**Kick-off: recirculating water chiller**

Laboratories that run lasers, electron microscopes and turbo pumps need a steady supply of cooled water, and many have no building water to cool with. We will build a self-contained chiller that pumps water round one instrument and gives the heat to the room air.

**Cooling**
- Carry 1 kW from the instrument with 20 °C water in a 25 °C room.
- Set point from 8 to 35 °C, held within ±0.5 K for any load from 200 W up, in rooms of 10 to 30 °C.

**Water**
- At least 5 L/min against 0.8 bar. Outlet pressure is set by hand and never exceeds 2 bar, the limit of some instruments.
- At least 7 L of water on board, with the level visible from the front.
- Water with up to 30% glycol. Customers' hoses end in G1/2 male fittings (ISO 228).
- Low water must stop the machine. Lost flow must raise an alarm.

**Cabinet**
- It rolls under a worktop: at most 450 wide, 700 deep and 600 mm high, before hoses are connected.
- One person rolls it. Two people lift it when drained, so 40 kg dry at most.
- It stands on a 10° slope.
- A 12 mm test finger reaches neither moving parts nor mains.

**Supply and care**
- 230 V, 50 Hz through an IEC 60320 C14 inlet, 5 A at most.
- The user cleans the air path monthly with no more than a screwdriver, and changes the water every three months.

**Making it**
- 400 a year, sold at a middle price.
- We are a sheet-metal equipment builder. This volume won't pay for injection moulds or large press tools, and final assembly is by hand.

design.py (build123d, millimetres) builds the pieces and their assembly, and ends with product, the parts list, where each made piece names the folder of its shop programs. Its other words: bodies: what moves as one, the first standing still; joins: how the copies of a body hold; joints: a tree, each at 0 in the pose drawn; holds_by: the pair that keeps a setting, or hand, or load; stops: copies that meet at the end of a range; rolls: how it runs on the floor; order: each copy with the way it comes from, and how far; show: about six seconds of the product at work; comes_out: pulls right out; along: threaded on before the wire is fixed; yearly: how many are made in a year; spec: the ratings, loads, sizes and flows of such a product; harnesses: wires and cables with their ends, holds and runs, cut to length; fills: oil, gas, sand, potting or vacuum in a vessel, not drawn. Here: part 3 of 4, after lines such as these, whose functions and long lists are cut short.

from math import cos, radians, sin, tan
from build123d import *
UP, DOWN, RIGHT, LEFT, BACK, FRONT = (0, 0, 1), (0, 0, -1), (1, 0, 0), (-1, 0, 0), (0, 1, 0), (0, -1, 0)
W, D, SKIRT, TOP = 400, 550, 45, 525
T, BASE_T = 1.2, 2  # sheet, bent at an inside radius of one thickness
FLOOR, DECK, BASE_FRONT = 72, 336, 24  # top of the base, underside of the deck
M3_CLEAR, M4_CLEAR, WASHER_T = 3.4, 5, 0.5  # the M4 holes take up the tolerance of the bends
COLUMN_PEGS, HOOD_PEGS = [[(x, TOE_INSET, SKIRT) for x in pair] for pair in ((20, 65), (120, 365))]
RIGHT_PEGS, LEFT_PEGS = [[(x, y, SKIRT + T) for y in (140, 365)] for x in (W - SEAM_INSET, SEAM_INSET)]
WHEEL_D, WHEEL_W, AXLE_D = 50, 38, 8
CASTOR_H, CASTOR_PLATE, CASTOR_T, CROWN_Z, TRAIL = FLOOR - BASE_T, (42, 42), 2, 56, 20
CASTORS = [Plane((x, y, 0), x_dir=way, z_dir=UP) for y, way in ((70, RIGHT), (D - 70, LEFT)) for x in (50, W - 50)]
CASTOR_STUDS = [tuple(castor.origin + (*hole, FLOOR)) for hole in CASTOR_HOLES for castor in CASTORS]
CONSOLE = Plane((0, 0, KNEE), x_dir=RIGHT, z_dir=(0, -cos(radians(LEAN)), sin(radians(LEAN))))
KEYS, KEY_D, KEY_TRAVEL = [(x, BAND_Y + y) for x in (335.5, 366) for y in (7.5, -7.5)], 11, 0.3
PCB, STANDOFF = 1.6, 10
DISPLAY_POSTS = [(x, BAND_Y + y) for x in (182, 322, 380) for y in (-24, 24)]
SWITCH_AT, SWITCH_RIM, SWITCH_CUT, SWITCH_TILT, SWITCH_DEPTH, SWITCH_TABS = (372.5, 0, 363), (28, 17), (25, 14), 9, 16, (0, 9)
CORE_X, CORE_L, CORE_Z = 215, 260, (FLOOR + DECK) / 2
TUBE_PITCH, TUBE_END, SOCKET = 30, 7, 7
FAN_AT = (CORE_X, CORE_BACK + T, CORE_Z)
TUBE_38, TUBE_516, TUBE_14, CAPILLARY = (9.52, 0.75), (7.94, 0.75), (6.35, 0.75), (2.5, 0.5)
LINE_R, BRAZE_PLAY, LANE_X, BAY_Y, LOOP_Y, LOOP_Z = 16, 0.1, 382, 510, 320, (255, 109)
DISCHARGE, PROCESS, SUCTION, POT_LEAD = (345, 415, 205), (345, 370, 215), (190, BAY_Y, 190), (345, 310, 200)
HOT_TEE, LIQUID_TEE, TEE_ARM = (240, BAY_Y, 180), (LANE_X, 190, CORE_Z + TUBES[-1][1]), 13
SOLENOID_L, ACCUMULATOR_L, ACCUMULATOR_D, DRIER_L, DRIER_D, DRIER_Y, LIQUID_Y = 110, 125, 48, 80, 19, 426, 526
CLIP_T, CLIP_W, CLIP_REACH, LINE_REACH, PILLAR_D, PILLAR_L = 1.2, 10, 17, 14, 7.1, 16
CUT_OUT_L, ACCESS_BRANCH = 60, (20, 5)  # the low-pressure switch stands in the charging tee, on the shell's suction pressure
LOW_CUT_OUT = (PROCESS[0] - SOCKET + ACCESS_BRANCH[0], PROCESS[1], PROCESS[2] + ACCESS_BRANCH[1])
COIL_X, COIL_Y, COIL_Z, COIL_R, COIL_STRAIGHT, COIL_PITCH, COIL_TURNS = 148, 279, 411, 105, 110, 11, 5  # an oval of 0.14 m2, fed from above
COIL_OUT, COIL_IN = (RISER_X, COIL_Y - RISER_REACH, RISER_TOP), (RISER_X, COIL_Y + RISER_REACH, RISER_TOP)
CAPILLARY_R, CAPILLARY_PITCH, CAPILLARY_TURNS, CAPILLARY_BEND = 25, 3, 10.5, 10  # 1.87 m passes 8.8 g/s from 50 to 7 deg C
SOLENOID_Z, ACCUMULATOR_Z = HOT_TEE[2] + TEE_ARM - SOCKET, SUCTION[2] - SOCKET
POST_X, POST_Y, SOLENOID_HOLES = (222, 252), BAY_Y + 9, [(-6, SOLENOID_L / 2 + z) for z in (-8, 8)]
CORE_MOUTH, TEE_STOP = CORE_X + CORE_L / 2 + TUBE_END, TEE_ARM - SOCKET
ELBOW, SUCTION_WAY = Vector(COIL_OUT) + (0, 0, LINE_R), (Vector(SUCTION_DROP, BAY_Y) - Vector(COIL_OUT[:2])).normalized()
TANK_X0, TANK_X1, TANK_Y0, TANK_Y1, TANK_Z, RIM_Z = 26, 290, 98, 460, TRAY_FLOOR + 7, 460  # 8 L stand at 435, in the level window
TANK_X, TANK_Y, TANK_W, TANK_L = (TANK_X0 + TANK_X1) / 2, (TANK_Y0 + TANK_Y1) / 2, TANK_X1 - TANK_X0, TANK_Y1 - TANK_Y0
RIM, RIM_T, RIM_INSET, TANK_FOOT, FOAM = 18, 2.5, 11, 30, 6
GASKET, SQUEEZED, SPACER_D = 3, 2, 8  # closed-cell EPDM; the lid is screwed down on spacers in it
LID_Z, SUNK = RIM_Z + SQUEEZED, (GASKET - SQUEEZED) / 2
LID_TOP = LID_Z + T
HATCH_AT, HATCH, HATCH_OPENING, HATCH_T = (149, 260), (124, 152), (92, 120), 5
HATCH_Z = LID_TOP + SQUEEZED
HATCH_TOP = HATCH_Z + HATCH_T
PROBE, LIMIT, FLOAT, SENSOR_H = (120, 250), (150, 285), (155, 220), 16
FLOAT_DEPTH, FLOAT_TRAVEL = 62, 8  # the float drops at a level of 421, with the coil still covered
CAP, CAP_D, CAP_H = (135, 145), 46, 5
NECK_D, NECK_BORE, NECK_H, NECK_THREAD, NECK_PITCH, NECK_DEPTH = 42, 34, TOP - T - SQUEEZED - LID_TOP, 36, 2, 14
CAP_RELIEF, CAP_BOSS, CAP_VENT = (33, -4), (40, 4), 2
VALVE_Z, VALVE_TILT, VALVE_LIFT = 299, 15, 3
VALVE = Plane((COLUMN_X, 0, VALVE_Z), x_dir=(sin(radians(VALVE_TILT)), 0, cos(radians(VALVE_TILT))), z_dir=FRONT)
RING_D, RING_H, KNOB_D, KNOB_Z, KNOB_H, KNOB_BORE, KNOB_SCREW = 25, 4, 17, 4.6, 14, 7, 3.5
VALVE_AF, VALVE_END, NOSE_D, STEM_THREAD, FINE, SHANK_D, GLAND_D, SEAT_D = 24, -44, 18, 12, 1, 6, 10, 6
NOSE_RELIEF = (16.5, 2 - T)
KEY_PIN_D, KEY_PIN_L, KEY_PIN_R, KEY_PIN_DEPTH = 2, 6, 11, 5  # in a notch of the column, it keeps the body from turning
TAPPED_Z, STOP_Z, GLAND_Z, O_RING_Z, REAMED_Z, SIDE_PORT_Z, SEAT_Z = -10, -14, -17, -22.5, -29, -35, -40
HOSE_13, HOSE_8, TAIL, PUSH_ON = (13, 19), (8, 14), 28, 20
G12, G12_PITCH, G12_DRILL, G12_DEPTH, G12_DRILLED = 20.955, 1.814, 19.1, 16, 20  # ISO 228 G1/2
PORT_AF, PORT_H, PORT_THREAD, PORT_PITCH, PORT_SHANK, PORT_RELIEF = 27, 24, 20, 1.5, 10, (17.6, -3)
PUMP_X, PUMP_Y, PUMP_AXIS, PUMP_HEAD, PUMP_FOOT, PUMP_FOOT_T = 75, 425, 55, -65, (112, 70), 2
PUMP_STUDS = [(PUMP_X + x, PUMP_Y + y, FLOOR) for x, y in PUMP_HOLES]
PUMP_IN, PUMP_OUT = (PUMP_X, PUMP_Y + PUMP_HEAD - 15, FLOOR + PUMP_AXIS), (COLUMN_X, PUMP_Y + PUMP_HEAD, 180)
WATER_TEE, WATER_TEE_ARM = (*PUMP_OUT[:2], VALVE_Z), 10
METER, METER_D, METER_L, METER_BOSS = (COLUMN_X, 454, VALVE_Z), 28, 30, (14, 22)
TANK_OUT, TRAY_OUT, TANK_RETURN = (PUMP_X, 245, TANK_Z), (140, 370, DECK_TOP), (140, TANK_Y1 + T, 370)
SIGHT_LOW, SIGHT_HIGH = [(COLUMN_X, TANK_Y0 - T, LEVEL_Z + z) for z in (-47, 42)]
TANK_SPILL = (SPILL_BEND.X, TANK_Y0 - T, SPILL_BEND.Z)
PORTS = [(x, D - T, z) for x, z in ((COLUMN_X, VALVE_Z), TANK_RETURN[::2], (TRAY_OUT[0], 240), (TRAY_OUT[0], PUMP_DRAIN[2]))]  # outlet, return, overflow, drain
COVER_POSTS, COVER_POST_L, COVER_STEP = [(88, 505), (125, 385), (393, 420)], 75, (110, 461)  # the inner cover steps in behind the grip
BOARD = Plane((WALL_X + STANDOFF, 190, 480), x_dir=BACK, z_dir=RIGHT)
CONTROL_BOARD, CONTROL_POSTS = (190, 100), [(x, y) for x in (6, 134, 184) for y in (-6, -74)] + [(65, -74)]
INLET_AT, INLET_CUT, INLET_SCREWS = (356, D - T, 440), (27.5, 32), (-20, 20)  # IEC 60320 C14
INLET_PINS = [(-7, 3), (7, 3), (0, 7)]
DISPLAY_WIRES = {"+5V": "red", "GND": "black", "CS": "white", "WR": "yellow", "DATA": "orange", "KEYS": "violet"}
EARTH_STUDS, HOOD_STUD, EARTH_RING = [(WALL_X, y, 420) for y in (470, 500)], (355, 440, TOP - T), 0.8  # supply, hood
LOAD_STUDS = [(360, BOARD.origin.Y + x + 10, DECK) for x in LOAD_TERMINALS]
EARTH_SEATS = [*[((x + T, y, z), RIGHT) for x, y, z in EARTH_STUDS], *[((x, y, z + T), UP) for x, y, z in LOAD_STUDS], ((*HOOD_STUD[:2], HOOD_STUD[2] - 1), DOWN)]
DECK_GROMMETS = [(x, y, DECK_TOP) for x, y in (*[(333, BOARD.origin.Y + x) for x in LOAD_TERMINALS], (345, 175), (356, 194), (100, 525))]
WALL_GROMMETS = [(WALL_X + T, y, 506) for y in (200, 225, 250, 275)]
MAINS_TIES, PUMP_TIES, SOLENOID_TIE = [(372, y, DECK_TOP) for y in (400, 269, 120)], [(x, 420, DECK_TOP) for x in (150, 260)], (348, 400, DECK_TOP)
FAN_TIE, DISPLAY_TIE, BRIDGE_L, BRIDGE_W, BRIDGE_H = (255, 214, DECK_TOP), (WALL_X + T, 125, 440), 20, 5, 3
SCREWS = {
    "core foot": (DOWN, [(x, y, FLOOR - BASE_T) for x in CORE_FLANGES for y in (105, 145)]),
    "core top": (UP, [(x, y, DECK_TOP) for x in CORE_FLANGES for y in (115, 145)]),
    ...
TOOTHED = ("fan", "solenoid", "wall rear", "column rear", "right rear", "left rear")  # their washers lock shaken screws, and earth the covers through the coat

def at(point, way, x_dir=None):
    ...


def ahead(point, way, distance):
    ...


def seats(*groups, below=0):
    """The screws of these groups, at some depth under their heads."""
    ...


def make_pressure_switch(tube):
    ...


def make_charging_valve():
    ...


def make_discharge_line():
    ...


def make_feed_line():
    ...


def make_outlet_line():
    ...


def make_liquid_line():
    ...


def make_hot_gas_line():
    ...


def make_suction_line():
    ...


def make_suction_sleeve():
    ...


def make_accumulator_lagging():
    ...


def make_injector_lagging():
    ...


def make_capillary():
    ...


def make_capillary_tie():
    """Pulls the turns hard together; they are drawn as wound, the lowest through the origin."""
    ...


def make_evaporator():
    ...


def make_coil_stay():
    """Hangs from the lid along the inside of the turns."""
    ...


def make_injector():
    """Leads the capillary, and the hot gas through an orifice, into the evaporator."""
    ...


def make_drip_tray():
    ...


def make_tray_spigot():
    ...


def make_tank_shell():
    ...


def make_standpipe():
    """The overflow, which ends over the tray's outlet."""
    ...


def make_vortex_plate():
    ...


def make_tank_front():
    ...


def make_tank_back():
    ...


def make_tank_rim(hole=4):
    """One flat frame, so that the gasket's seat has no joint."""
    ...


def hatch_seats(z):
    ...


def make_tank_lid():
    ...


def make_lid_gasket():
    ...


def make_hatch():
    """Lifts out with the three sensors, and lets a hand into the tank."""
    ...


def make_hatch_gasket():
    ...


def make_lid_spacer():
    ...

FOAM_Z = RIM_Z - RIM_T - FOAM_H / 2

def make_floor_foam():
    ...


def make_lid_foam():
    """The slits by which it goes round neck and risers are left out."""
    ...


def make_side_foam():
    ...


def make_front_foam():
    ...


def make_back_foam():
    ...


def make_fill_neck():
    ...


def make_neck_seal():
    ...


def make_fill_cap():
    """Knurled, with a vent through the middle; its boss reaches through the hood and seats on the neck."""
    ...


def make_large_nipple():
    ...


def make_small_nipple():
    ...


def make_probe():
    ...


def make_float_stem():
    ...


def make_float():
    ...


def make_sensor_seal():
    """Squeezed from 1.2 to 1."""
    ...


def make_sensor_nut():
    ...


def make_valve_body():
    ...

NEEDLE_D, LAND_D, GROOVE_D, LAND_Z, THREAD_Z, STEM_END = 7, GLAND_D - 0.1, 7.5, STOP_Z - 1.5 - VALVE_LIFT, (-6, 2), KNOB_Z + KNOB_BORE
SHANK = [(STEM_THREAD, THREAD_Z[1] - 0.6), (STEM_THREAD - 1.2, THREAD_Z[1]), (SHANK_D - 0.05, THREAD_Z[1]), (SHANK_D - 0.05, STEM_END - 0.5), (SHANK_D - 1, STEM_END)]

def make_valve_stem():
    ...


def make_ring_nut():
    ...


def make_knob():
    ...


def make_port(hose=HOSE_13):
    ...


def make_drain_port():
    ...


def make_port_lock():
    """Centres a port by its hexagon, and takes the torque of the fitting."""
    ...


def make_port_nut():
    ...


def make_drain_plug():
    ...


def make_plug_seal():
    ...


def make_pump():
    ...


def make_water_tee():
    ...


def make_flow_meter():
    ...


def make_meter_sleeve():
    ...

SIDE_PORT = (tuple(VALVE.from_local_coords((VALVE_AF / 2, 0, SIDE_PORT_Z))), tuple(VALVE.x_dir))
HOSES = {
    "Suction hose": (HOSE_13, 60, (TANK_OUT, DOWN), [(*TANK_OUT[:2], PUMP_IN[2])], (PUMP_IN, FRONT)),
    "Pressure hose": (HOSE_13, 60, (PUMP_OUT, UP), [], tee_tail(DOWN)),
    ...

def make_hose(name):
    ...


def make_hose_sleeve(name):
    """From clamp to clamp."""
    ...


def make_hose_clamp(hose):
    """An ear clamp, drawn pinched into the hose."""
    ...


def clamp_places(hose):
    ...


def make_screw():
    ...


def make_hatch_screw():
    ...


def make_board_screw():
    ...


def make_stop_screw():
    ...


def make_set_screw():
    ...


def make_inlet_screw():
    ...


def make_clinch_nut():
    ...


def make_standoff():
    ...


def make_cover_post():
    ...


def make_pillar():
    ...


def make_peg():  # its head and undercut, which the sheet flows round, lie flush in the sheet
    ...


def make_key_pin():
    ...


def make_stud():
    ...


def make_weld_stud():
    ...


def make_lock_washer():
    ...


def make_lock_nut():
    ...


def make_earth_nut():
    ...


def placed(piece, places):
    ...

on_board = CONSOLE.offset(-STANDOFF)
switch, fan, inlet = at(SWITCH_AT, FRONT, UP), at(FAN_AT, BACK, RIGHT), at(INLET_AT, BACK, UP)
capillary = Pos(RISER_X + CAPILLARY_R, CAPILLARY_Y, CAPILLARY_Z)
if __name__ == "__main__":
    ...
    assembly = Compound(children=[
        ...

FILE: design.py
        Pos(LOW_CUT_OUT) * make_pressure_switch(TUBE_14),  # Suction switch-1
        at(ahead(PROCESS, LEFT, SOCKET), RIGHT, UP) * make_charging_valve(),  # Charging valve-1
        make_discharge_line(),  # Discharge line-1
        make_feed_line(),  # Feed line-1
        make_outlet_line(),  # Outlet line-1
        make_liquid_line(),  # Liquid line-1
        make_hot_gas_line(),  # Hot gas line-1
        make_suction_line(),  # Suction line-1
        make_suction_sleeve(),  # Suction sleeve-1
        make_accumulator_lagging(),  # Accumulator lagging-1
        Pos(COIL_IN) * make_injector_lagging(),  # Injector lagging-1
        make_capillary(),  # Capillary-1
        *placed(make_capillary_tie(), [capillary * Rot(0, 0, angle) * Pos(-CAPILLARY_R, 0, CAPILLARY_PITCH * angle / 360) for angle in (30, 150)]),  # Capillary tie
        make_evaporator(),  # Evaporator-1
        *placed(make_coil_stay(), [at(ahead((COIL_X, COIL_Y + 20, LID_Z), way, COIL_R - TUBE_38[0] / 2), UP, way) for way in (RIGHT, LEFT)]),  # Coil stay
        Pos(COIL_IN) * make_injector(),  # Injector-1
        make_drip_tray(),  # Drip tray-1
        at(TRAY_OUT, DOWN) * make_tray_spigot(),  # Tray spigot-1
        make_tank_shell(),  # Tank shell-1
        make_tank_rim(),  # Tank rim-1
        Pos(*TRAY_OUT[:2]) * make_standpipe(),  # Standpipe-1
        Pos(ahead(TANK_OUT, UP, T)) * make_vortex_plate(),  # Vortex plate-1
        make_tank_front(),  # Tank front-1
        make_tank_back(),  # Tank back-1
        make_tank_lid(),  # Tank lid-1
        make_lid_gasket(),  # Lid gasket-1
        make_hatch(),  # Hatch-1
        Pos(*HATCH_AT, LID_TOP - SUNK) * make_hatch_gasket(),  # Hatch gasket-1
        *placed(make_lid_spacer(), seats("lid sides", "lid ends", below=T + SQUEEZED)),  # Lid spacer
        make_floor_foam(),  # Floor foam-1
        make_lid_foam(),  # Lid foam-1
        *placed(make_side_foam(), [at((TANK_X0, TANK_Y, FOAM_Z), LEFT, BACK), at((TANK_X1, TANK_Y, FOAM_Z), RIGHT, BACK)]),  # Side foam
        at((TANK_X, TANK_Y0 - T, FOAM_Z), FRONT, RIGHT) * make_front_foam(),  # Front foam-1
        at((TANK_X, TANK_Y1 + T, FOAM_Z), BACK, LEFT) * make_back_foam(),  # Back foam-1
        Pos(*CAP, LID_TOP) * make_fill_neck(),  # Fill neck-1
        Pos(*CAP, LID_TOP + NECK_H - SUNK) * make_neck_seal(),  # Neck seal-1
        Pos(*CAP, LID_TOP + NECK_H) * make_fill_cap(),  # Fill cap-1
        *placed(make_large_nipple(), [at(TANK_OUT, DOWN), at(TANK_RETURN, BACK)]),  # Large nipple
        *placed(make_small_nipple(), [at(SIGHT_LOW, FRONT), at(SIGHT_HIGH, FRONT), at(TANK_SPILL, FRONT), at(*SIDE_PORT)]),  # Small nipple
        Pos(*PROBE, HATCH_TOP + 1) * make_probe(),  # Probe-1
        Pos(*LIMIT, HATCH_TOP + 1) * make_probe(),  # Limit thermostat-1
        Pos(*FLOAT, HATCH_Z - 1) * make_float_stem(),  # Float stem-1
        Pos(*FLOAT, HATCH_Z - 1 - FLOAT_DEPTH + FLOAT_TRAVEL) * make_float(),  # Float-1
        *placed(make_sensor_seal(), [Pos(*PROBE, HATCH_TOP), Pos(*LIMIT, HATCH_TOP), Pos(*FLOAT, HATCH_Z - 1)]),  # Sensor seal
        *placed(make_sensor_nut(), [at((*PROBE, HATCH_Z), DOWN), at((*LIMIT, HATCH_Z), DOWN), Pos(*FLOAT, HATCH_TOP)]),  # Sensor nut
        VALVE.location * make_valve_body(),  # Valve body-1
        VALVE * Pos(0, KEY_PIN_R, -T - KEY_PIN_DEPTH) * make_key_pin(),  # Key pin-1
        VALVE.location * make_valve_stem(),  # Valve stem-1
        VALVE * Pos(0, 0, O_RING_Z) * Torus(GROOVE_D / 2 + 0.75, 0.75),  # O-ring-1
        VALVE * at((VALVE_AF / 2, 0, STOP_Z), RIGHT) * make_stop_screw(),  # Stop screw-1
        VALVE.location * make_ring_nut(),  # Ring nut-1
        VALVE * Pos(0, 0, KNOB_Z) * make_knob(),  # Knob-1
        VALVE * at((-SHANK[2][0] / 2 - 5, 0, KNOB_Z + KNOB_SCREW), LEFT) * make_set_screw(),  # Set screw-1
        *placed(make_port(), [at(point, BACK, RIGHT) for point in PORTS[:3]]),  # Port
        at(PORTS[3], BACK, RIGHT) * make_drain_port(),  # Drain port-1
        *placed(make_port_lock(), [at(point, BACK, RIGHT) for point in PORTS]),  # Port lock
        *placed(make_port_nut(), [at(ahead(point, FRONT, T), FRONT) for point in PORTS]),  # Port nut
        at(ahead(PORTS[3], BACK, PORT_H), BACK) * make_plug_seal(),  # Plug seal-1
        at(ahead(PORTS[3], BACK, PORT_H + 1.5), BACK) * make_drain_plug(),  # Drain plug-1
        Pos(PUMP_X, PUMP_Y, FLOOR) * make_pump(),  # Pump-1
        Pos(WATER_TEE) * make_water_tee(),  # Water tee-1
        at(METER, BACK, RIGHT) * make_flow_meter(),  # Flow meter-1
        at(METER, BACK, RIGHT) * make_meter_sleeve(),  # Meter sleeve-1
        make_hose("Suction hose"),  # Suction hose-1
        make_hose("Pressure hose"),  # Pressure hose-1
        make_hose("Meter hose"),  # Meter hose-1
        make_hose("Outlet hose"),  # Outlet hose-1
        make_hose("Return hose"),  # Return hose-1
        make_hose("Overflow hose"),  # Overflow hose-1
        make_hose("Drain hose"),  # Drain hose-1
        make_hose("Bypass hose"),  # Bypass hose-1
        make_hose("Spill hose"),  # Spill hose-1
        make_hose("Sight tube"),  # Sight tube-1
        make_hose_sleeve("Suction hose"),  # Suction hose sleeve-1
        make_hose_sleeve("Pressure hose"),  # Pressure hose sleeve-1
        make_hose_sleeve("Return hose"),  # Return hose sleeve-1
        make_hose_sleeve("Bypass hose"),  # Bypass hose sleeve-1
        *placed(make_hose_clamp(HOSE_13), clamp_places(HOSE_13)),  # Large clamp
        *placed(make_hose_clamp(HOSE_8), clamp_places(HOSE_8)),  # Small clamp
        *placed(make_screw(), [seat for group in SCREWS for seat in seats(group, below=-WASHER_T * (group in TOOTHED))]),  # Screw
        *placed(make_clinch_nut(), [seat * Rot(180, 0, 0) for seat in seats("fan", below=3 + T) + seats("column rear", "right rear", below=2 * T)]),  # Clinch nut
        *placed(make_clinch_nut(), hatch_seats(LID_TOP)),  # Hatch nut
        *placed(make_hatch_screw(), hatch_seats(HATCH_TOP)),  # Hatch screw
        *placed(make_pillar(), seats("feed clips", "liquid clips", below=PILLAR_L + 2 * CLIP_T)),  # Pillar
        *placed(make_cover_post(), seats("inner cover", below=COVER_POST_L + T)),  # Cover post
        *placed(make_peg(), [at(ahead(peg, way, -BASE_T), way) for way, pegs in ((UP, COLUMN_PEGS + HOOD_PEGS), (DOWN, RIGHT_PEGS + LEFT_PEGS)) for peg in pegs]),  # Peg
        *placed(make_standoff(), [CONSOLE * at(point, DOWN) for point in DISPLAY_POSTS]),  # Standoff
        *placed(make_standoff(), [BOARD * Pos(*point, -STANDOFF) for point in CONTROL_POSTS]),  # Standoff
        *placed(make_board_screw(), [on_board * at((*point, -PCB), DOWN) for point in DISPLAY_POSTS]),  # Board screw
        *placed(make_board_screw(), [BOARD * Pos(*point, PCB) for point in CONTROL_POSTS]),  # Board screw
        *placed(make_inlet_screw(), [inlet * Pos(x, 0, 3) for x in INLET_SCREWS]),  # Inlet screw
        *placed(make_stud(), [at(point, DOWN) for point in CASTOR_STUDS] + [Pos(ahead(point, DOWN, BASE_T)) for point in PUMP_STUDS]),  # Stud
        *placed(make_lock_nut(), [at(ahead(point, DOWN, BASE_T + CASTOR_T), DOWN) for point in CASTOR_STUDS]),  # Lock nut
        *placed(make_lock_nut(), [Pos(ahead(point, UP, PUMP_FOOT_T)) for point in PUMP_STUDS]),  # Lock nut
        *placed(make_stud(), [*[at(point, RIGHT) for point in EARTH_STUDS], *map(Pos, LOAD_STUDS)]),  # Earth stud
        at(HOOD_STUD, DOWN) * make_weld_stud(),  # Hood earth stud-1
        *placed(make_lock_washer(), seats(*TOOTHED) + [at(ahead(*seat, EARTH_RING), seat[1]) for seat in EARTH_SEATS]),  # Lock washer
        *placed(make_earth_nut(), [at(ahead(*seat, EARTH_RING + WASHER_T), seat[1]) for seat in EARTH_SEATS]),  # Earth nut
    ])


# ---------------------------------------------------------------- product

def copies(name, last, first=1):
    return [f"{name}-{i}" for i in range(first, last + 1)]


def made(material, finish, *names):
    return {name: {"folder": name.lower().replace(" ", "_"), "material": material, "finish": finish} for name in names}


def bought(what, material, finish, grams, **more):
    return {"bought": what, "material": material, "finish": finish, "grams": grams, **more}


def thread(male, d, pitch, start, end, x=0, y=0):
    return {"male": male, "d": d, "pitch": pitch, "from": [x, y, start], "to": [x, y, end]}


def put(names, way=None, travel=40, **how):
    return {"put": [names] if isinstance(names, str) else names, **({"from": way, "travel": travel} if way else {}), **how}


def screw_in(*groups, piece="Screw", among=SCREWS, travel=12):
    owners = [group for group in among for _ in SCREWS[group][1]]
    return put([f"{piece}-{i}" for i, owner in enumerate(owners, 1) if owner in groups], SCREWS[groups[0]][0], travel)


def lock_in(*groups):
    return screw_in(*groups, piece="Lock washer", among=TOOTHED), screw_in(*groups)


WHITE, BLACK, ORANGE = "#ececee paint", "#141414 paint", "#ee6416 plastic"
OUT, IN = tuple(CONSOLE.z_dir), tuple(-CONSOLE.z_dir)
CASTOR = "swivel machine castor 50 x 38, nylon, side brake, plate 42 x 42, holes 32 x 32, 70 high, 50 kg"
FAN = "axial fan 200 mm with guard and capacitor, external rotor, 2600 rpm, 230 V 64 W, 900 m3/h"
SCREEN = "backlit segment LCD module 98 x 46, two rows, serial, 5 V 0.3 W"
TACT = "tactile switch 12 x 12 with round cap, through-hole, 2.6 N"
SWITCH = "rectangular rocker switch 28 x 17, cut-out 25 x 14, 1-pole, 250 V 16 A"
LEVEL_SWITCH = "reed float switch M10x1, polypropylene, with cable"
HAIRPINS = copies("Hairpin", 8)
CLAMPS = copies("Large clamp", 12) + copies("Small clamp", 8)
TAILS = ["Large nipple-1", "Pump-1", "Pump-1", "Water tee-1", "Water tee-1", "Flow meter-1", "Flow meter-1", "Port-1", "Port-2", "Large nipple-2", "Tray spigot-1", "Port-3",
         "Pump-1", "Drain port-1", "Water tee-1", "Valve body-1", "Small nipple-4", "Small nipple-3", "Small nipple-1", "Small nipple-2"]
ALL_PORTS = [*copies("Port", 3), "Drain port-1"]
LAGGED = ("Suction hose", "Pressure hose", "Return hose", "Bypass hose")
HOSE_ENDS = [f"{name}-1" for name in HOSES for _ in range(2)]

PIECES = {
    **made("aluminium 3003-H14", WHITE, "Hood", "Right panel", "Rear panel", "Grip", "Keeper"),
    **made("aluminium 3003-H14", BLACK, "Column", "Left panel"),
    **{f"Left {folder}": {"folder": folder, "material": "aluminium 3003-H14", "finish": BLACK} for folder in ("grip", "keeper")},
    **made("galvanised steel DX51D", "zinc steel", "Base", "Right end plate", "Left end plate", "Shroud", "Valve post", "Filter rail"),
    **made("stainless steel 304", "stainless", "Tank shell", "Tank front", "Tank back", "Tank lid", "Fill neck", "Large nipple", "Small nipple", "Evaporator",
           "Tank rim", "Standpipe", "Vortex plate", "Coil stay", "Port lock"),
    **made("stainless steel 303", "stainless", "Valve stem", "Knob"),
    **made("copper", "copper", "Hairpin", "Return bend", "Discharge line", "Feed line", "Outlet line", "Liquid line", "Hot gas line", "Suction line", "Capillary"),
    **made("brass C360", "brass", "Valve body", "Port", "Drain port", "Injector"),
    **made("aluminium 3003-H14", "aluminium", "Fin pack", "Deck", "Partition", "Inner cover", "Cover wing"),
    **made("aluminium 6061-T6", "#ee6416 anodised", "Ring nut"),
    **made("acetal (POM)", "black plastic", "Fill cap", "Hatch"),
    **made("ABS V0", "black plastic", "Drip tray"),
    **made("PET", ORANGE, "Overlay", "Nameplate"),
    **made("PET", "#f6e2d2 plastic", "Key top"),
    **made("acrylic", ORANGE, "Level rim"),
    **made("acrylic", "clear", "Lens"),
    **made("foam", "black foam", "Lid gasket", "Hatch gasket", "Neck seal", "Lid foam", "Floor foam", "Side foam", "Front foam", "Back foam"),  # closed-cell EPDM
    **made("FR4", "green", "Display board", "Control board"),
    "Castor plate": bought(CASTOR, "steel", "black paint", 65),
    "Castor fork": bought(CASTOR, "steel", "black paint", 90),
    "Castor wheel": bought(CASTOR, "PA6", "black plastic", 65),
    "Display light": bought(SCREEN, "acrylic", "white, lit", 35),  # one module, drawn as its lit segments and its dark glass
    "Display glass": bought(SCREEN, "glass", "black plastic", 12),
    "Key switch": bought(TACT, "PA6", "black plastic", 1),
    "Key": bought(TACT, "ABS", "#f6e2d2 plastic", 0.5),
    "Switch housing": bought(SWITCH, "PA66", "white plastic", 7),
    "Rocker": bought(SWITCH, "PA66", "white plastic", 2),
    "Mains inlet": bought("IEC appliance inlet C14, 10 A, with fuse T8A 5 x 20 in its drawer, screwed, 6.3 mm tabs", "PA6", "black plastic", 18),
    "Grommet": bought("push-in rubber grommet, hole 10, bore 5.5, panel 1.2", "rubber", "black rubber", 0.6),
    "Fan guard": bought(FAN, "steel", "black paint", 1000),
    "Fan rotor": bought(FAN, "steel", "black paint", 600),
    "Compressor": bought("hermetic piston compressor R134a, 14 cm3, 230 V 500 W, with start relay, capacitor and overload protector", "steel", "black paint", 11000),
    "Mount": bought("compressor mounting grommet 30 x 24 for a 16 mm hole", "rubber EPDM", "black rubber", 12),
    "Mount sleeve": bought("spacer sleeve 9 x 6.4 x 24", "steel", "zinc steel", 6),
    "Lid spacer": bought("spacer ring 8 x 4.3 x 2, A2", "stainless steel", "stainless", 0.6),
    "Mount washer": bought("large washer ISO 7093 M6", "steel", "zinc steel", 3),
    "Copper tee": bought("copper reducing tee 5/16 x 1/4 x 5/16, brazing sockets", "copper", "copper", 9),
    "Elbow": bought("copper long-radius elbow 3/8, brazing sockets", "copper", "copper", 10),
    "Solenoid valve": bought("hot-gas solenoid valve 1/4, seat 3, Kv 0.27, normally closed, copper tails, two M4 fixing holes, 230 V 8 W", "brass", "brass", 220,
                             threads=[{"male": False, "d": 4, "pitch": 0.7, "from": [x, 9, z], "to": [x, 1, z]} for x, z in SOLENOID_HOLES]),
    "Accumulator": bought("spun copper suction accumulator 48 x 125, 3/8, with baffle and standpipe", "copper", "copper", 160),
    "Drier": bought("spun copper filter drier 19 x 80, 1/4 to capillary", "copper", "copper", 40),
    "Drier clip": bought("nylon P-clip for 3/4 inch, 10 wide, M4", "PA66", "black plastic", 2, flexible=True),
    "Feed clip": bought("nylon P-clip for 5/16 inch, 10 wide, M4, heat-stabilised", "PA66", "black plastic", 1, flexible=True),
    "Liquid clip": bought("nylon P-clip for 1/4 inch, 10 wide, M4", "PA66", "black plastic", 1, flexible=True),
    "Capillary tie": bought("cable tie 2.5 x 100, nylon, 80 N", "PA66", "black plastic", 0.3, flexible=True),
    "Pressure switch": bought("high-pressure switch, opens over 18 bar, copper tail, with cable", "brass", "brass", 35),
    "Suction switch": bought("low-pressure switch, opens under 1 bar gauge, copper tail, with cable", "brass", "brass", 30),
    "Charging valve": bought("charging tee 1/4 flare with core and cap, copper tail and 1/4 side socket", "brass", "brass", 25),
    "Suction sleeve": bought("slit foam pipe insulation 3/8 x 6, cut to length", "foam", "black foam", 20),
    "Meter sleeve": bought("slit foam pipe insulation 28 x 6, cut to length", "foam", "black foam", 7),
    **{f"{name} sleeve": bought(f"slit foam pipe insulation {HOSES[name][0][1]} x 6, cut to length", "foam", "black foam", 5) for name in LAGGED},
    **{name: bought("self-adhesive foam insulating tape 50 x 3, wound in two layers", "foam", "black foam", 5) for name in ("Accumulator lagging", "Injector lagging")},
    "Air filter": bought("washable polypropylene mesh air filter panel 305 x 260 x 12", "PP", "black plastic", 120),
    "Probe": bought("temperature probe Pt100, 6 x 100, M10x1, four-wire cable", "stainless steel", "stainless", 40, threads=[thread(True, 10, 1, 0, -10)]),
    "Limit thermostat": bought("immersion thermostat, opens under 2 and over 50 C, 6 x 100, M10x1, with cable", "stainless steel", "stainless", 40,
                               threads=[thread(True, 10, 1, 0, -10)]),
    "Float stem": bought(LEVEL_SWITCH, "PP", "white plastic", 10, threads=[thread(True, 10, 1, 0, SENSOR_H)]),
    "Float": bought(LEVEL_SWITCH, "PP", "white plastic", 6),
    "Sensor seal": bought("rubber sealing washer 10 x 15 x 1.2", "rubber EPDM", "black rubber", 0.2),
    "Sensor nut": bought("flat lock nut M10x1, 14 across flats, 3 thick, A2", "stainless steel", "stainless", 2, threads=[thread(False, 10, 1, 0, 3)]),
    "Port nut": bought("bulkhead lock nut M20x1.5, hexagon 27, 7 thick, brass", "brass", "brass", 19, threads=[thread(False, PORT_THREAD, PORT_PITCH, 0, 7)]),
    "Plug seal": bought("flat sealing ring DIN 7603 21 x 26 x 1.5, copper, for G 1/2", "copper", "copper", 2.5),
    "Drain plug": bought("screw plug DIN908 G1/2, brass, hexagon socket 10", "brass", "brass", 50, threads=[thread(True, G12, G12_PITCH, 0, -14)]),
    "Pump": bought("magnetic-drive regenerative turbine pump, 20 L/min open, 1.5 bar shut off, 13 mm tails, 8 mm casing drain, IP55, thermal protector, 230 V 120 W",
                   "PP", "black plastic", 2800),
    "Flow meter": bought("Hall-effect turbine flow sensor 1 to 30 L/min, 13 mm tails, 5 V, with cable", "PA6-GF30", "black plastic", 40),
    "Tray spigot": bought("flanged drain spigot for 13 mm hose, ABS, for solvent cement", "ABS", "black plastic", 3),
    "Water tee": bought("barbed reducing tee 13 x 8 x 13, acetal, 10 bar", "acetal (POM)", "white plastic", 12),
    **{name: bought(f"braided EPDM hose {size[0]} x {size[1]}, 10 bar, cut to length", "rubber EPDM", "black rubber", 35) for name, (size, *_) in HOSES.items()},
    **{name: bought("clear silicone hose 8 x 14, cut to length", "silicone", "clear", 22) for name in ("Spill hose", "Sight tube")},  # open to the tank
    "Large clamp": bought("ear hose clamp 19.8, stainless", "stainless steel", "stainless", 3),
    "Small clamp": bought("ear hose clamp 14.8, stainless", "stainless steel", "stainless", 2),
    "Lock washer": bought("toothed lock washer DIN 6798 A 4.3", "spring steel", "zinc steel", 0.1),
    "Mount lock washer": bought("toothed lock washer DIN 6798 A 6.4", "spring steel", "zinc steel", 0.3),
    "Hood earth stud": bought("capacitor-discharge weld stud M4 x 10, flange 5.5, AlMg3", "aluminium", "aluminium", 0.4, threads=[thread(True, 4, 0.7, 2, 10)]),
    "Peg": bought("self-clinching flush-head pilot pin 5 x 8", "stainless steel", "stainless", 1.2),
    "Key pin": bought("spring pin ISO 8752 2 x 6", "spring steel", "blackened steel", 0.1),
    "Cover post": bought("hexagon spacer M4 x 75, 7 across flats", "steel", "zinc steel", 18, threads=[thread(False, 4, 0.7, 0, COVER_POST_L)]),
    "Hatch nut": {"bought": "CLINCH M4", "material": "hardened stainless steel A286", "finish": "stainless"},  # the kind for stainless sheet; its body limits the gasket's squeeze
    "Hatch screw": {"bought": "ISO7045 M4x10", "material": "stainless steel", "finish": "stainless"},
    "O-ring": {"bought": "ORING 7.5x1.5", "material": "rubber EPDM"},
    **{name: {"bought": what} for name, what in {
        "Screw": "ISO7045 M4x8", "Board screw": "ISO7045 M3x6", "Inlet screw": "ISO10642 M3x8", "Stop screw": "ISO4762 M3x8", "Set screw": "ISO4026 M3x5",
        "Mount bolt": "ISO4762 M6x35", "Mount nut": "CLINCH M6", "Clinch nut": "CLINCH M4", "Standoff": "STANDOFF M3x10", "Earth stud": "STUD M4x10",
        "Earth nut": "ISO4032 M4", "Stud": "STUD M4x10", "Lock nut": "ISO10511 M4", "Pillar": "STANDOFF M4x16"}.items()},
}
PIECES["Hairpin"]["set"] = True
PIECES["Valve body"]["threads"] = [thread(True, NOSE_D, FINE, NOSE_RELIEF[1], RING_H), thread(False, STEM_THREAD, FINE, RING_H, TAPPED_Z)]
PIECES["Valve stem"]["threads"] = [thread(True, STEM_THREAD, FINE, *THREAD_Z)]
PIECES["Ring nut"]["threads"] = [thread(False, NOSE_D, FINE, 0, RING_H)]
PIECES["Port"]["threads"] = PIECES["Drain port"]["threads"] = [thread(True, PORT_THREAD, PORT_PITCH, PORT_RELIEF[1], -PORT_SHANK), thread(False, G12, G12_PITCH, PORT_H, PORT_H - G12_DEPTH)]
PIECES["Fill neck"]["threads"] = [thread(False, NECK_THREAD, NECK_PITCH, NECK_H, NECK_H - NECK_DEPTH - 2)]
PIECES["Fill cap"]["threads"] = [thread(True, NECK_THREAD, NECK_PITCH, CAP_RELIEF[1], -NECK_DEPTH)]

# The refrigerant's ways, from piece to piece
SERPENTINE = [name for pair in zip(HAIRPINS, copies("Return bend", 7) + ["Outlet line-1"]) for name in pair]
BRAZED = [
    ["Charging valve-1", "Compressor-1", "Discharge line-1", "Copper tee-1", "Feed line-1", *SERPENTINE, "Copper tee-2", "Liquid line-1", "Drier-1",
     "Capillary-1", "Injector-1", "Evaporator-1", "Elbow-1", "Suction line-1", "Accumulator-1", "Compressor-1"],
    ["Copper tee-1", "Solenoid valve-1", "Hot gas line-1", "Injector-1"],
    ["Copper tee-2", "Pressure switch-1"],
    ["Charging valve-1", "Suction switch-1"],
]


def joined(how, host, *names):
    return [[name, host, how] for name in names]


JOINS = [
    *[[a, b, "solder"] for way in BRAZED for a, b in zip(way, way[1:])],  # torch brazed under nitrogen, with wet cloths on valves, sensors, lid and deck
    *joined("solder", "Valve body-1", "Small nipple-4"),  # silver brazed with a torch
    *joined("weld", "Tank shell-1", "Tank front-1", "Tank back-1", "Large nipple-1", "Standpipe-1", "Vortex plate-1"),  # TIG
    *joined("weld", "Tank rim-1", "Tank shell-1", "Tank front-1", "Tank back-1"),
    *joined("weld", "Tank front-1", *copies("Small nipple", 3)),
    *joined("weld", "Tank back-1", "Large nipple-2"),
    *joined("weld", "Tank lid-1", "Fill neck-1", "Evaporator-1", *copies("Coil stay", 2)),
    *joined("weld", "Evaporator-1", *copies("Coil stay", 2)),  # tacked to each turn
    ["Filter rail-1", "Base-1", "weld"], ["Filter rail-2", "Deck-1", "glue"], ["Air filter-1", "Filter rail-1", "rests"],  # the lower rail is spot welded, the upper one bonded to the aluminium
    ["Grip-1", "Right panel-1", "weld"], ["Left grip-1", "Left panel-1", "weld"], ["Keeper-1", "Hood-1", "weld"], ["Left keeper-1", "Column-1", "weld"],  # spot welded
    ["Hood earth stud-1", "Hood-1", "weld"],
    ["Cover wing-1", "Inner cover-1", "weld"],  # spot welded
    *joined("press", "Fin pack-1", *HAIRPINS),  # the tubes slide in and are then expanded in the fins
    *joined("crimp", "Right end plate-1", *HAIRPINS), *joined("crimp", "Left end plate-1", *HAIRPINS),  # expanded in the same stroke
    *joined("press", "Base-1", *copies("Mount nut", 4), *copies("Stud", 20), *copies("Peg", 8), *copies("Pillar", 4, 3)),
    *joined("press", "Deck-1", *copies("Pillar", 2), *copies("Earth stud", 6, 3)),
    *joined("press", "Tank lid-1", *copies("Hatch nut", 6)),
    *joined("press", "Valve body-1", "Key pin-1"),
    *joined("press", "Shroud-1", *copies("Clinch nut", 4)),
    *joined("press", "Column-1", "Clinch nut-5"),
    *joined("press", "Rear panel-1", *copies("Clinch nut", 8, 6)),
    *joined("press", "Hood-1", *copies("Standoff", 6)),
    *joined("press", "Partition-1", *copies("Standoff", 13, 7), *copies("Earth stud", 2)),
    *joined("solder", "Display board-1", "Display light-1", *copies("Key switch", 4)),
    *joined("snap", "Hood-1", "Switch housing-1"),
    *joined("glue", "Hood-1", "Overlay-1", "Nameplate-1"),  # these, the lens, the rim and the foam sheets are self-adhesive
    *joined("glue", "Overlay-1", *copies("Key top", 4)),
    *joined("glue", "Tank shell-1", "Floor foam-1", *copies("Side foam", 2)),
    ["Lens-1", "Overlay-1", "glue"], ["Level rim-1", "Column-1", "glue"], ["Front foam-1", "Tank front-1", "glue"], ["Back foam-1", "Tank back-1", "glue"],
    ["Suction sleeve-1", "Suction line-1", "glue"], ["Neck seal-1", "Fill neck-1", "glue"], ["Drier clip-1", "Drier-1", "clamp"],
    ["Lid foam-1", "Tank lid-1", "glue"], ["Tray spigot-1", "Drip tray-1", "glue"], ["Meter sleeve-1", "Flow meter-1", "glue"],
    *joined("glue", "Drip tray-1", "Tank front-1", "Tank back-1"),  # the feet are bedded in sealant round their screws
    *[[f"{name} lagging-1", f"{name}-1", "glue"] for name in ("Accumulator", "Injector")], *[[f"{name} sleeve-1", f"{name}-1", "glue"] for name in LAGGED],
    *joined("clamp", "Feed line-1", *copies("Feed clip", 2)), *joined("clamp", "Liquid line-1", *copies("Liquid clip", 2)),
    *joined("clamp", "Capillary-1", *copies("Capillary tie", 2)),
    *[[hose, other, "clamp"] for hose, *others in zip(HOSE_ENDS, CLAMPS, TAILS) for other in others],
]

ORDER = [
    {"group": "tank", "steps": [
        put("Tank shell-1"), put(["Standpipe-1", "Vortex plate-1"], UP), put("Tank front-1", FRONT), put("Tank back-1", BACK),
        put("Large nipple-1", DOWN), put("Large nipple-2", BACK), put(copies("Small nipple", 3), FRONT), put("Tank rim-1", UP),
        put("Floor foam-1", DOWN), put("Side foam-1", LEFT), put("Side foam-2", RIGHT), put("Front foam-1", FRONT), put("Back foam-1", BACK)]},
    {"group": "lid", "steps": [
        put("Tank lid-1"), put(copies("Hatch nut", 6), UP), put("Fill neck-1", UP), put(copies("Coil stay", 2), DOWN), put("Evaporator-1", DOWN, 160)]},
    {"group": "hatch", "steps": [
        put("Hatch-1"), put(copies("Sensor seal", 2), UP), put(["Probe-1", "Limit thermostat-1"], UP, 110), put(copies("Sensor nut", 2), DOWN, 120),
        put("Sensor seal-3", DOWN), put(["Float stem-1", "Float-1"], DOWN), put("Sensor nut-3", UP)]},
    {"group": "tray", "steps": [put("Drip tray-1"), put("Tray spigot-1", DOWN)]},
    {"group": "deck", "steps": [
        put("Deck-1"), put("Filter rail-2", DOWN), put(copies("Pillar", 2), UP), put(copies("Earth stud", 6, 3), DOWN), put(copies("Grommet", 7), UP)]},
    {"group": "suction", "steps": [put("Suction line-1"), put("Elbow-1", tuple(-SUCTION_WAY))]},
    {"group": "hot gas", "steps": [put("Hot gas line-1"), put("Injector-1", FRONT)]},
    {"group": "condenser", "steps": [
        put("Fin pack-1"), put("Left end plate-1", LEFT), put("Right end plate-1", RIGHT), put(HAIRPINS, LEFT, 300), put(copies("Return bend", 7), RIGHT, 60),
        put("Outlet line-1", RIGHT, 60), put("Copper tee-2", BACK), put("Pressure switch-1", UP)]},
    {"group": "fan", "steps": [put("Shroud-1"), put(copies("Clinch nut", 4), FRONT), put(["Fan guard-1", "Fan rotor-1"], BACK), *lock_in("fan")]},
    {"group": "compressor", "steps": [
        put("Compressor-1"), put(["Charging valve-1", "Discharge line-1"], RIGHT), put(["Copper tee-1", "Accumulator-1", "Suction switch-1"], UP), put("Solenoid valve-1", UP),
        put(copies("Mount", 4), DOWN), put(copies("Mount sleeve", 4), DOWN)]},
    {"group": "rear", "steps": [
        put("Rear panel-1"), put(copies("Clinch nut", 8, 6), FRONT), put(copies("Port lock", 4), BACK), screw_in("port locks"), put([*ALL_PORTS, "Mains inlet-1"], BACK, 50), put(copies("Port nut", 4), FRONT, 50),
        put(copies("Inlet screw", 2), BACK), put("Plug seal-1", BACK), put("Drain plug-1", BACK)]},
    {"group": "controller", "steps": [
        put("Partition-1"), put([*copies("Standoff", 13, 7), *copies("Earth stud", 2)], LEFT), put(copies("Grommet", 11, 8), RIGHT),
        put("Control board-1", RIGHT), put(copies("Board screw", 13, 7), RIGHT), put(copies("Cover post", 3), RIGHT), screw_in("cover posts")]},
    {"group": "valve", "steps": [
        put("Valve body-1"), put("Small nipple-4", SIDE_PORT[1]), put("Key pin-1", FRONT),
        {"group": "stem", "steps": [put("Valve stem-1"), put("O-ring-1", BACK)]}, put("@stem", FRONT, 60), put("Stop screw-1", SIDE_PORT[1])]},
    {"group": "column", "steps": [
        put("Column-1"), put("Left keeper-1", DOWN), put("Clinch nut-5", FRONT, 10), put("Level rim-1", FRONT), put("@valve", BACK, 80), put("Ring nut-1", FRONT), put("Knob-1", FRONT),
        put("Set screw-1", tuple(-VALVE.x_dir), 10)]},

    {"group": "hood", "steps": [
        put("Hood-1"), put(["Keeper-1", "Hood earth stud-1"], DOWN), put(copies("Standoff", 6), OUT),
        {"group": "display", "steps": [put("Display board-1"), put(["Display light-1", "Display glass-1"], OUT), put(copies("Key switch", 4) + copies("Key", 4), OUT)]},
        put("@display", IN), put(copies("Board screw", 6), IN), put("Overlay-1", OUT), put(["Lens-1", *copies("Key top", 4)], OUT), put("Nameplate-1", FRONT),
        put(["Switch housing-1", "Rocker-1"], FRONT)]},
    {"group": "right", "steps": [put("Right panel-1"), put("Grip-1", LEFT)]},
    {"group": "left", "steps": [put("Left panel-1"), put("Left grip-1", RIGHT)]},
    {"group": "cover", "steps": [put("Inner cover-1"), put("Cover wing-1", LEFT)]},
    put("Base-1"), put([*copies("Stud", 16), *copies("Peg", 8, 5)], UP, 12), put([*copies("Stud", 20, 17), *copies("Mount nut", 4), *copies("Peg", 4), *copies("Pillar", 4, 3)], DOWN),
    put("Filter rail-1", UP),
    put("@condenser", UP), screw_in("core foot"), put("@fan", BACK), screw_in("shroud"),
    put([*copies("Castor plate", 4), *copies("Castor fork", 4), *copies("Castor wheel", 4)], DOWN),
    *[put(copies("Lock nut", first + 7, first), path=[[0, 0, -6.5], [x, 0, 0], [0, 0, -70]]) for first, x in ((1, -22), (9, 22))],
    put("@compressor", UP, 450), put(copies("Mount washer", 4), UP, 200), put(copies("Mount lock washer", 4), UP, 200), put(copies("Mount bolt", 4), UP, 220),
    put("Feed line-1", RIGHT, 160), put("Liquid line-1", BACK, 360), put("Valve post-1", BACK), screw_in("post foot"), *lock_in("solenoid"),
    put(copies("Liquid clip", 2), in_place="opened"), screw_in("liquid clips"),
    put("Pump-1", UP), put(copies("Lock nut", 20, 17), UP, 12), put("Pressure hose-1", UP), put("Water tee-1", UP),
    put("@deck", UP, 200), screw_in("core top", "post top"), put(copies("Feed clip", 2), in_place="opened"), screw_in("feed clips"),
    put("@tray", UP, 220), put("@tank", UP, 220), screw_in("tank", travel=140),
    put("Lid gasket-1", UP, 70), put(copies("Lid spacer", 16), UP, 10), put("@lid", UP, 180), screw_in("lid sides", "lid ends"),
    put("@hot gas", UP, 250), put("@suction", UP, 250), put("Drier-1", path=[[0, -10, 0], [0, 0, 40]]), put("Capillary-1", path=[[0, -15, 0], [0, 0, 60]]),
    *[put(name, in_place="opened") for name in ("Lid foam-1", "Suction sleeve-1")],  # slit, and folded on after brazing
    *[put(name, in_place="wound") for name in ("Accumulator lagging-1", "Injector lagging-1")], put(copies("Capillary tie", 2), in_place="tied"),
    put("Hatch gasket-1", UP, 70), put("@hatch", UP, 160), put(copies("Hatch screw", 6), UP, 12),
    put("Meter hose-1", BACK), put("Flow meter-1", BACK), put(["Outlet hose-1", "Return hose-1"], BACK), put("@rear", BACK, 60), screw_in("rear low", "rear deck"),
    put("@controller", UP, 200), screw_in("wall foot"), *lock_in("wall rear"), put("Drier clip-1", in_place="opened"), screw_in("drier"),
    put("@column", path=[[0, 0, 7], [0, -20, 0], [0, 0, 500]]), *lock_in("column rear"),
    *[put(name, in_place="threaded") for name in ("Suction hose-1", "Overflow hose-1", "Drain hose-1", "Bypass hose-1", "Spill hose-1", "Sight tube-1")],
    *[put(clamp, along=hose) for clamp, hose in zip(CLAMPS, HOSE_ENDS)],  # each clamp goes on with its hose and is pinched there
    *[put(f"{name} sleeve-1", along=f"{name}-1") for name in LAGGED], put("Meter sleeve-1", along="Flow meter-1"),  # slit, and folded on
    put("Neck seal-1", UP), put("@hood", path=[[0, 0, 7], [0, -13, 0], [0, 0, 500]]), screw_in("hood rear"), screw_in("seam"),
    put(copies("Lock washer", 17, 16), RIGHT), put(copies("Earth nut", 2), RIGHT), put(copies("Lock washer", 21, 18), UP, 12), put(copies("Earth nut", 6, 3), UP, 12),
    put("Lock washer-22", DOWN), put("Earth nut-7", DOWN),
    put("@cover", RIGHT, 60), screw_in("inner cover"), put("Air filter-1", RIGHT, 320),
    put("@right", path=[[0, 8, -8], [60, 0, 0]]), put("@left", path=[[0, 8, -8], [-60, 0, 0]]), *lock_in("right rear", "left rear"), put("Fill cap-1", UP),
]


def plug(ref):
    return {"board": "Control board-1", "ref": ref}


def lead(copy, point, way):
    return {"on": copy, "by": "lead", "at": point, "out": way}


def tie(copy, point, side, along, bridge=0):
    return {"tie": copy, "at": ahead(point, side, 3.2 + bridge + (T if side == DOWN else 0)), "along": along}


def tape(x, y, along):
    return {"by": "tape", "on": "Lid foam-1", "at": (x, y, LID_TOP + FOAM + 2.2), "along": along}


def through(grommet, way):
    return [ahead(grommet, way, distance) for distance in (-14, 0, 14)]


def load_cable(name, i, live, amps, unit, way, **holds):
    """From a unit under the deck through its grommet, where the jacket ends: two cores go to its terminal, the earth to its stud."""
    x, y, z = DECK_GROMMETS[i]
    cores = [(live, "L", "board.1", "brown", amps), ("N", "N", "board.2", "blue", amps), ("PE", "PE", "earth.1", "green-yellow", 0)]
    return {"name": name, "after": "@controller",
            "ends": {"unit": unit, "strip": {"by": "strip", "at": (x, y, z + 10), "along": UP}, "board": {**plug(f"J{i + 2}"), "out": DOWN}, "earth": earth_ring(i + 2, LEFT)},
            "holds": {**holds, "grommet": {"by": f"Grommet-{i + 1}", "at": DECK_GROMMETS[i], "along": UP}},
            "runs": [["unit", *way, "grommet", 10, "strip"], ["strip", 35, "board"], ["strip", 42, (x + 6, y + 4, z + 20), "earth"]],
            "cables": [{"kind": "3x0.75 cable", "d": 5.7, "from": "strip", "to": "unit", "cores": [[net, pin, pin, colour, load] for net, pin, _, colour, load in cores]}],
            "wires": [[net, f"strip.{pin}", end, f"0.75 mm2 {colour}", load] for net, pin, end, colour, load in cores]}


def sensor_cable(name, ref, unit, way, *cores, **holds):
    return {"name": name, "after": "@controller", "ends": {"unit": unit, "board": {**plug(ref), "fitted_in_place": True}}, "holds": holds,
            "runs": [["unit", *way, "board"]],
            "cables": [{"kind": f"{len(cores)}x0.14 cable", "d": 3.8, "from": "board", "to": "unit",
                        "cores": [[net, pin, pin, colour, 0.1] for net, pin, colour in cores]}]}


def earth_ring(i, way):
    return {"on": [*copies("Earth stud", 6), "Hood earth stud-1"][i], "by": "ring M4", "at": EARTH_SEATS[i][0], "out": way, "row": EARTH_SEATS[i][1]}


INLET_TABS = {pin: tuple(Plane(INLET_AT, UP, BACK).from_local_coords((*point, -26))) for pin, point in zip(("L", "N", "PE"), INLET_PINS)}
ROCKER_TABS = {pin: (SWITCH_AT[0], SWITCH_DEPTH + 2, SWITCH_AT[2] + z) for pin, z in zip("12", SWITCH_TABS)}
HARNESSES = [
    {"name": "Mains", "after": "@hood",
     "ends": {"inlet": {"on": "Mains inlet-1", "by": "spade 6.3", "at": INLET_TABS["PE"], "out": FRONT, "pins": INLET_TABS},
              "switch": {"on": "Switch housing-1", "by": "spade 6.3", "at": ahead(ROCKER_TABS["1"], UP, SWITCH_TABS[1] / 2), "out": BACK, "pins": ROCKER_TABS},
              "board": {**plug("J1"), "out": DOWN}, "earth": earth_ring(0, DOWN)},
     "holds": {**{f"t{i}": tie("Deck-1", point, UP, BACK) for i, point in enumerate(MAINS_TIES, 1)},
               "y1": {"at": (362, 475, 420), "along": (0, -1, -1)}},
     "runs": [["inlet", 44, "y1", 120, "t1", 134, "t2", 152, "t3", 105, "switch"], ["y1", 95, (335, 460, 388), "earth"], ["t1", 100, (355, 360, 344), "board"]],
     "wires": [["L_IN", "inlet.L", "switch.1", "1 mm2 brown", 4], ["L", "switch.2", "board.1", "1 mm2 brown", 4], ["N", "inlet.N", "board.2", "1 mm2 blue", 4],
               ["PE", "inlet.PE", "earth.1", "1 mm2 green-yellow"]]},
    {"name": "Hood earth", "after": "@hood", "ends": {"wall": earth_ring(1, UP), "hood": earth_ring(6, BACK)}, "runs": [["wall", 135, (335, 500, 490), "hood"]],
     "wires": [["PE", "wall.1", "hood.1", "1 mm2 green-yellow"]]},
    {"name": "Display", "after": "@hood", "ends": {"display": {"board": "Display board-1", "ref": "J1"}, "board": plug("J6")},
     "holds": {"t1": tie("Partition-1", DISPLAY_TIE, RIGHT, BACK)}, "runs": [{"via": ["display", 105, "t1", 100, (350, 175, 450), "board"], "cover": "sleeve"}],
     "wires": [[net, f"display.{i}", f"board.{i}", f"AWG26 {colour}", 0.1] for i, (net, colour) in enumerate(DISPLAY_WIRES.items(), 1)]},
    load_cable("Fan", 0, "F_FAN", 0.3, lead("Fan guard-1", (CORE_X, FAN_AT[1] + 52, CORE_Z + 42), UP), [110, "t1", 100, (310, 214, 305)],
               t1=tie("Deck-1", FAN_TIE, DOWN, RIGHT, BRIDGE_H)),
    load_cable("Compressor", 1, "L_COOL", 3.2, lead("Compressor-1", POT_LEAD, UP), [168, (345, 285, 265)]),
    load_cable("Pump", 2, "F_PUMP", 0.6, lead("Pump-1", (PUMP_X, PUMP_Y, PUMP_IN[2] + 42), UP), [215, (85, 422, 295), "t1", 113, "t2", 220, (312, 385, 315), (318, 305, 295)],
               t1=tie("Deck-1", PUMP_TIES[0], DOWN, RIGHT, BRIDGE_H), t2=tie("Deck-1", PUMP_TIES[1], DOWN, RIGHT, BRIDGE_H)),
    load_cable("Hot gas", 3, "F_GAS", 0.1, lead("Solenoid valve-1", (HOT_TEE[0] + 55, BAY_Y, SOLENOID_Z + SOLENOID_L / 2), RIGHT),
               [185, (345, 485, 280), "t1", 135, (340, 330, 302)], t1=tie("Deck-1", SOLENOID_TIE, DOWN, BACK)),
    sensor_cable("Float", "J8", lead("Float stem-1", (*FLOAT, HATCH_Z - 1 + SENSOR_H), UP), [115, "t1", 180, *through(WALL_GROMMETS[0], RIGHT), (362, 204, 490)],
                 ("LEVEL", "1", "brown"), ("GND", "2", "white"), t1=tape(245, 200, RIGHT)),
    sensor_cable("Probe", "J7", lead("Probe-1", (*PROBE, HATCH_TOP + 1 + SENSOR_H), UP), [150, "t1", 180, *through(WALL_GROMMETS[1], RIGHT), (362, 225, 490)],
                 ("EXCITE", "1", "red"), ("SENSE_P", "2", "pink"), ("SENSE_N", "3", "grey"), ("RETURN", "4", "white"), t1=tape(245, 225, RIGHT)),
    sensor_cable("Limit", "J12", lead("Limit thermostat-1", (*LIMIT, HATCH_TOP + 1 + SENSOR_H), UP), [130, "t1", 180, *through(WALL_GROMMETS[2], RIGHT), (362, 247, 490)],
                 ("LOW_OK", "1", "brown"), ("SAFE", "3", "white"), t1=tape(245, 250, RIGHT)),
    sensor_cable("Flow", "J13", lead("Flow meter-1", ahead(METER, RIGHT, METER_BOSS[1]), RIGHT),
                 [300, *through(DECK_GROMMETS[6], UP), (100, 489, 400), (100, 489, 455), "t1", 190, "t2", 215, *through(WALL_GROMMETS[3], RIGHT), (362, 280, 490)],
                 ("+5V", "1", "red"), ("FLOW", "3", "yellow"), ("GND", "5", "black"), t1=tape(105, 440, FRONT), t2=tape(226, 320, FRONT)),
    sensor_cable("Pressure", "J9", lead("Pressure switch-1", ahead(LIQUID_TEE, UP, TEE_STOP + CUT_OUT_L), UP), [315, *through(DECK_GROMMETS[4], UP), (360, 185, 412)],
                 ("+5V", "1", "brown"), ("HIGH_OK", "2", "white")),
    sensor_cable("Suction", "J11", lead("Suction switch-1", ahead(LOW_CUT_OUT, UP, CUT_OUT_L), UP), [135, "t1", 225, (362, 215, 308), *through(DECK_GROMMETS[5], UP), (364, 206, 408)],
                 ("HIGH_OK", "1", "brown"), ("LOW_OK", "3", "white"), t1=tie("Deck-1", MAINS_TIES[1], DOWN, BACK)),
]

OPEN = 360 * VALVE_LIFT / FINE
product = {
    "name": "Recirculating water chiller",
    "yearly": 400,
    "pieces": PIECES,
    "bodies": {
        "cabinet": ["Base-1"], "stem": ["Valve stem-1", "O-ring-1", "Knob-1", "Set screw-1"], "cap": ["Fill cap-1"], "fan": ["Fan rotor-1"],
        "rocker": ["Rocker-1"], "float": ["Float-1"],
        **{f"key {i}": [f"Key-{i}"] for i in range(1, 5)}, **{f"{part} {i}": [f"Castor {part}-{i}"] for part in ("fork", "wheel") for i in range(1, 5)}},
    "joins": JOINS,
    "joints": [
        {"name": "bypass", "type": "screw", "on": "cabinet", "moves": "stem", "at": VALVE.origin, "axis": FRONT, "pitch": FINE, "range": [0, OPEN],
         "holds_by": ["O-ring-1", "Valve body-1"]},
        {"name": "cap", "type": "screw", "on": "cabinet", "moves": "cap", "at": [*CAP, TOP], "axis": UP, "pitch": NECK_PITCH, "range": [0, 2520], "comes_out": True},
        {"name": "fan", "type": "hinge", "on": "cabinet", "moves": "fan", "at": FAN_AT, "axis": BACK},
        {"name": "power", "type": "hinge", "on": "cabinet", "moves": "rocker", "at": ahead(SWITCH_AT, FRONT, 1), "axis": LEFT, "range": [0, 2 * SWITCH_TILT],
         "holds_by": ["Rocker-1", "Switch housing-1"]},  # by the switch's own over-centre spring
        {"name": "level", "type": "slide", "on": "cabinet", "moves": "float", "at": [*FLOAT, HATCH_Z - FLOAT_DEPTH], "axis": UP, "range": [-FLOAT_TRAVEL, 0], "holds_by": "load"},
        *[{"name": f"key {i}", "type": "slide", "on": "cabinet", "moves": f"key {i}", "at": CONSOLE.from_local_coords(point), "axis": IN, "range": [0, KEY_TRAVEL]}
          for i, point in enumerate(KEYS, 1)],  # each switch's own dome returns its key
        *[{"name": f"swivel {i}", "type": "hinge", "on": "cabinet", "moves": f"fork {i}", "at": castor.from_local_coords((0, 0, CROWN_Z)), "axis": UP}
          for i, castor in enumerate(CASTORS, 1)],
        *[{"name": f"wheel {i}", "type": "hinge", "on": f"fork {i}", "moves": f"wheel {i}", "at": castor.from_local_coords((0, TRAIL, WHEEL_D / 2)), "axis": RIGHT}
          for i, castor in enumerate(CASTORS, 1)]],
    "stops": [
        {"joint": "bypass", "at": 0, "between": ["Valve stem-1", "Valve body-1"]}, {"joint": "bypass", "at": OPEN, "between": ["Valve stem-1", "Stop screw-1"]},
        {"joint": "cap", "at": 0, "between": ["Fill cap-1", "Fill neck-1"]},
        *[{"joint": "level", "at": end, "between": ["Float-1", "Float stem-1"]} for end in (-FLOAT_TRAVEL, 0)]],
    "rolls": {"along": FRONT, "wheels": [[f"wheel {i}", f"Castor wheel-{i}"] for i in range(1, 5)]},
    "order": ORDER,
    "harnesses": HARNESSES,
    "fills": [{"in": "Tank shell-1", "of": "water", "litres": 8}],  # the sealed circuit also holds its charge of R134a and oil
    "show": [
        {"move": {"power": 2 * SWITCH_TILT}, "seconds": 0.5}, {"light": True, "seconds": 0.5},
        {"move": {"key 3": KEY_TRAVEL}, "seconds": 0.3}, {"move": {"key 3": 0}, "seconds": 0.3},
        {"move": {"fan": 3600, "bypass": 720}, "seconds": 4.5, "steady": True}],
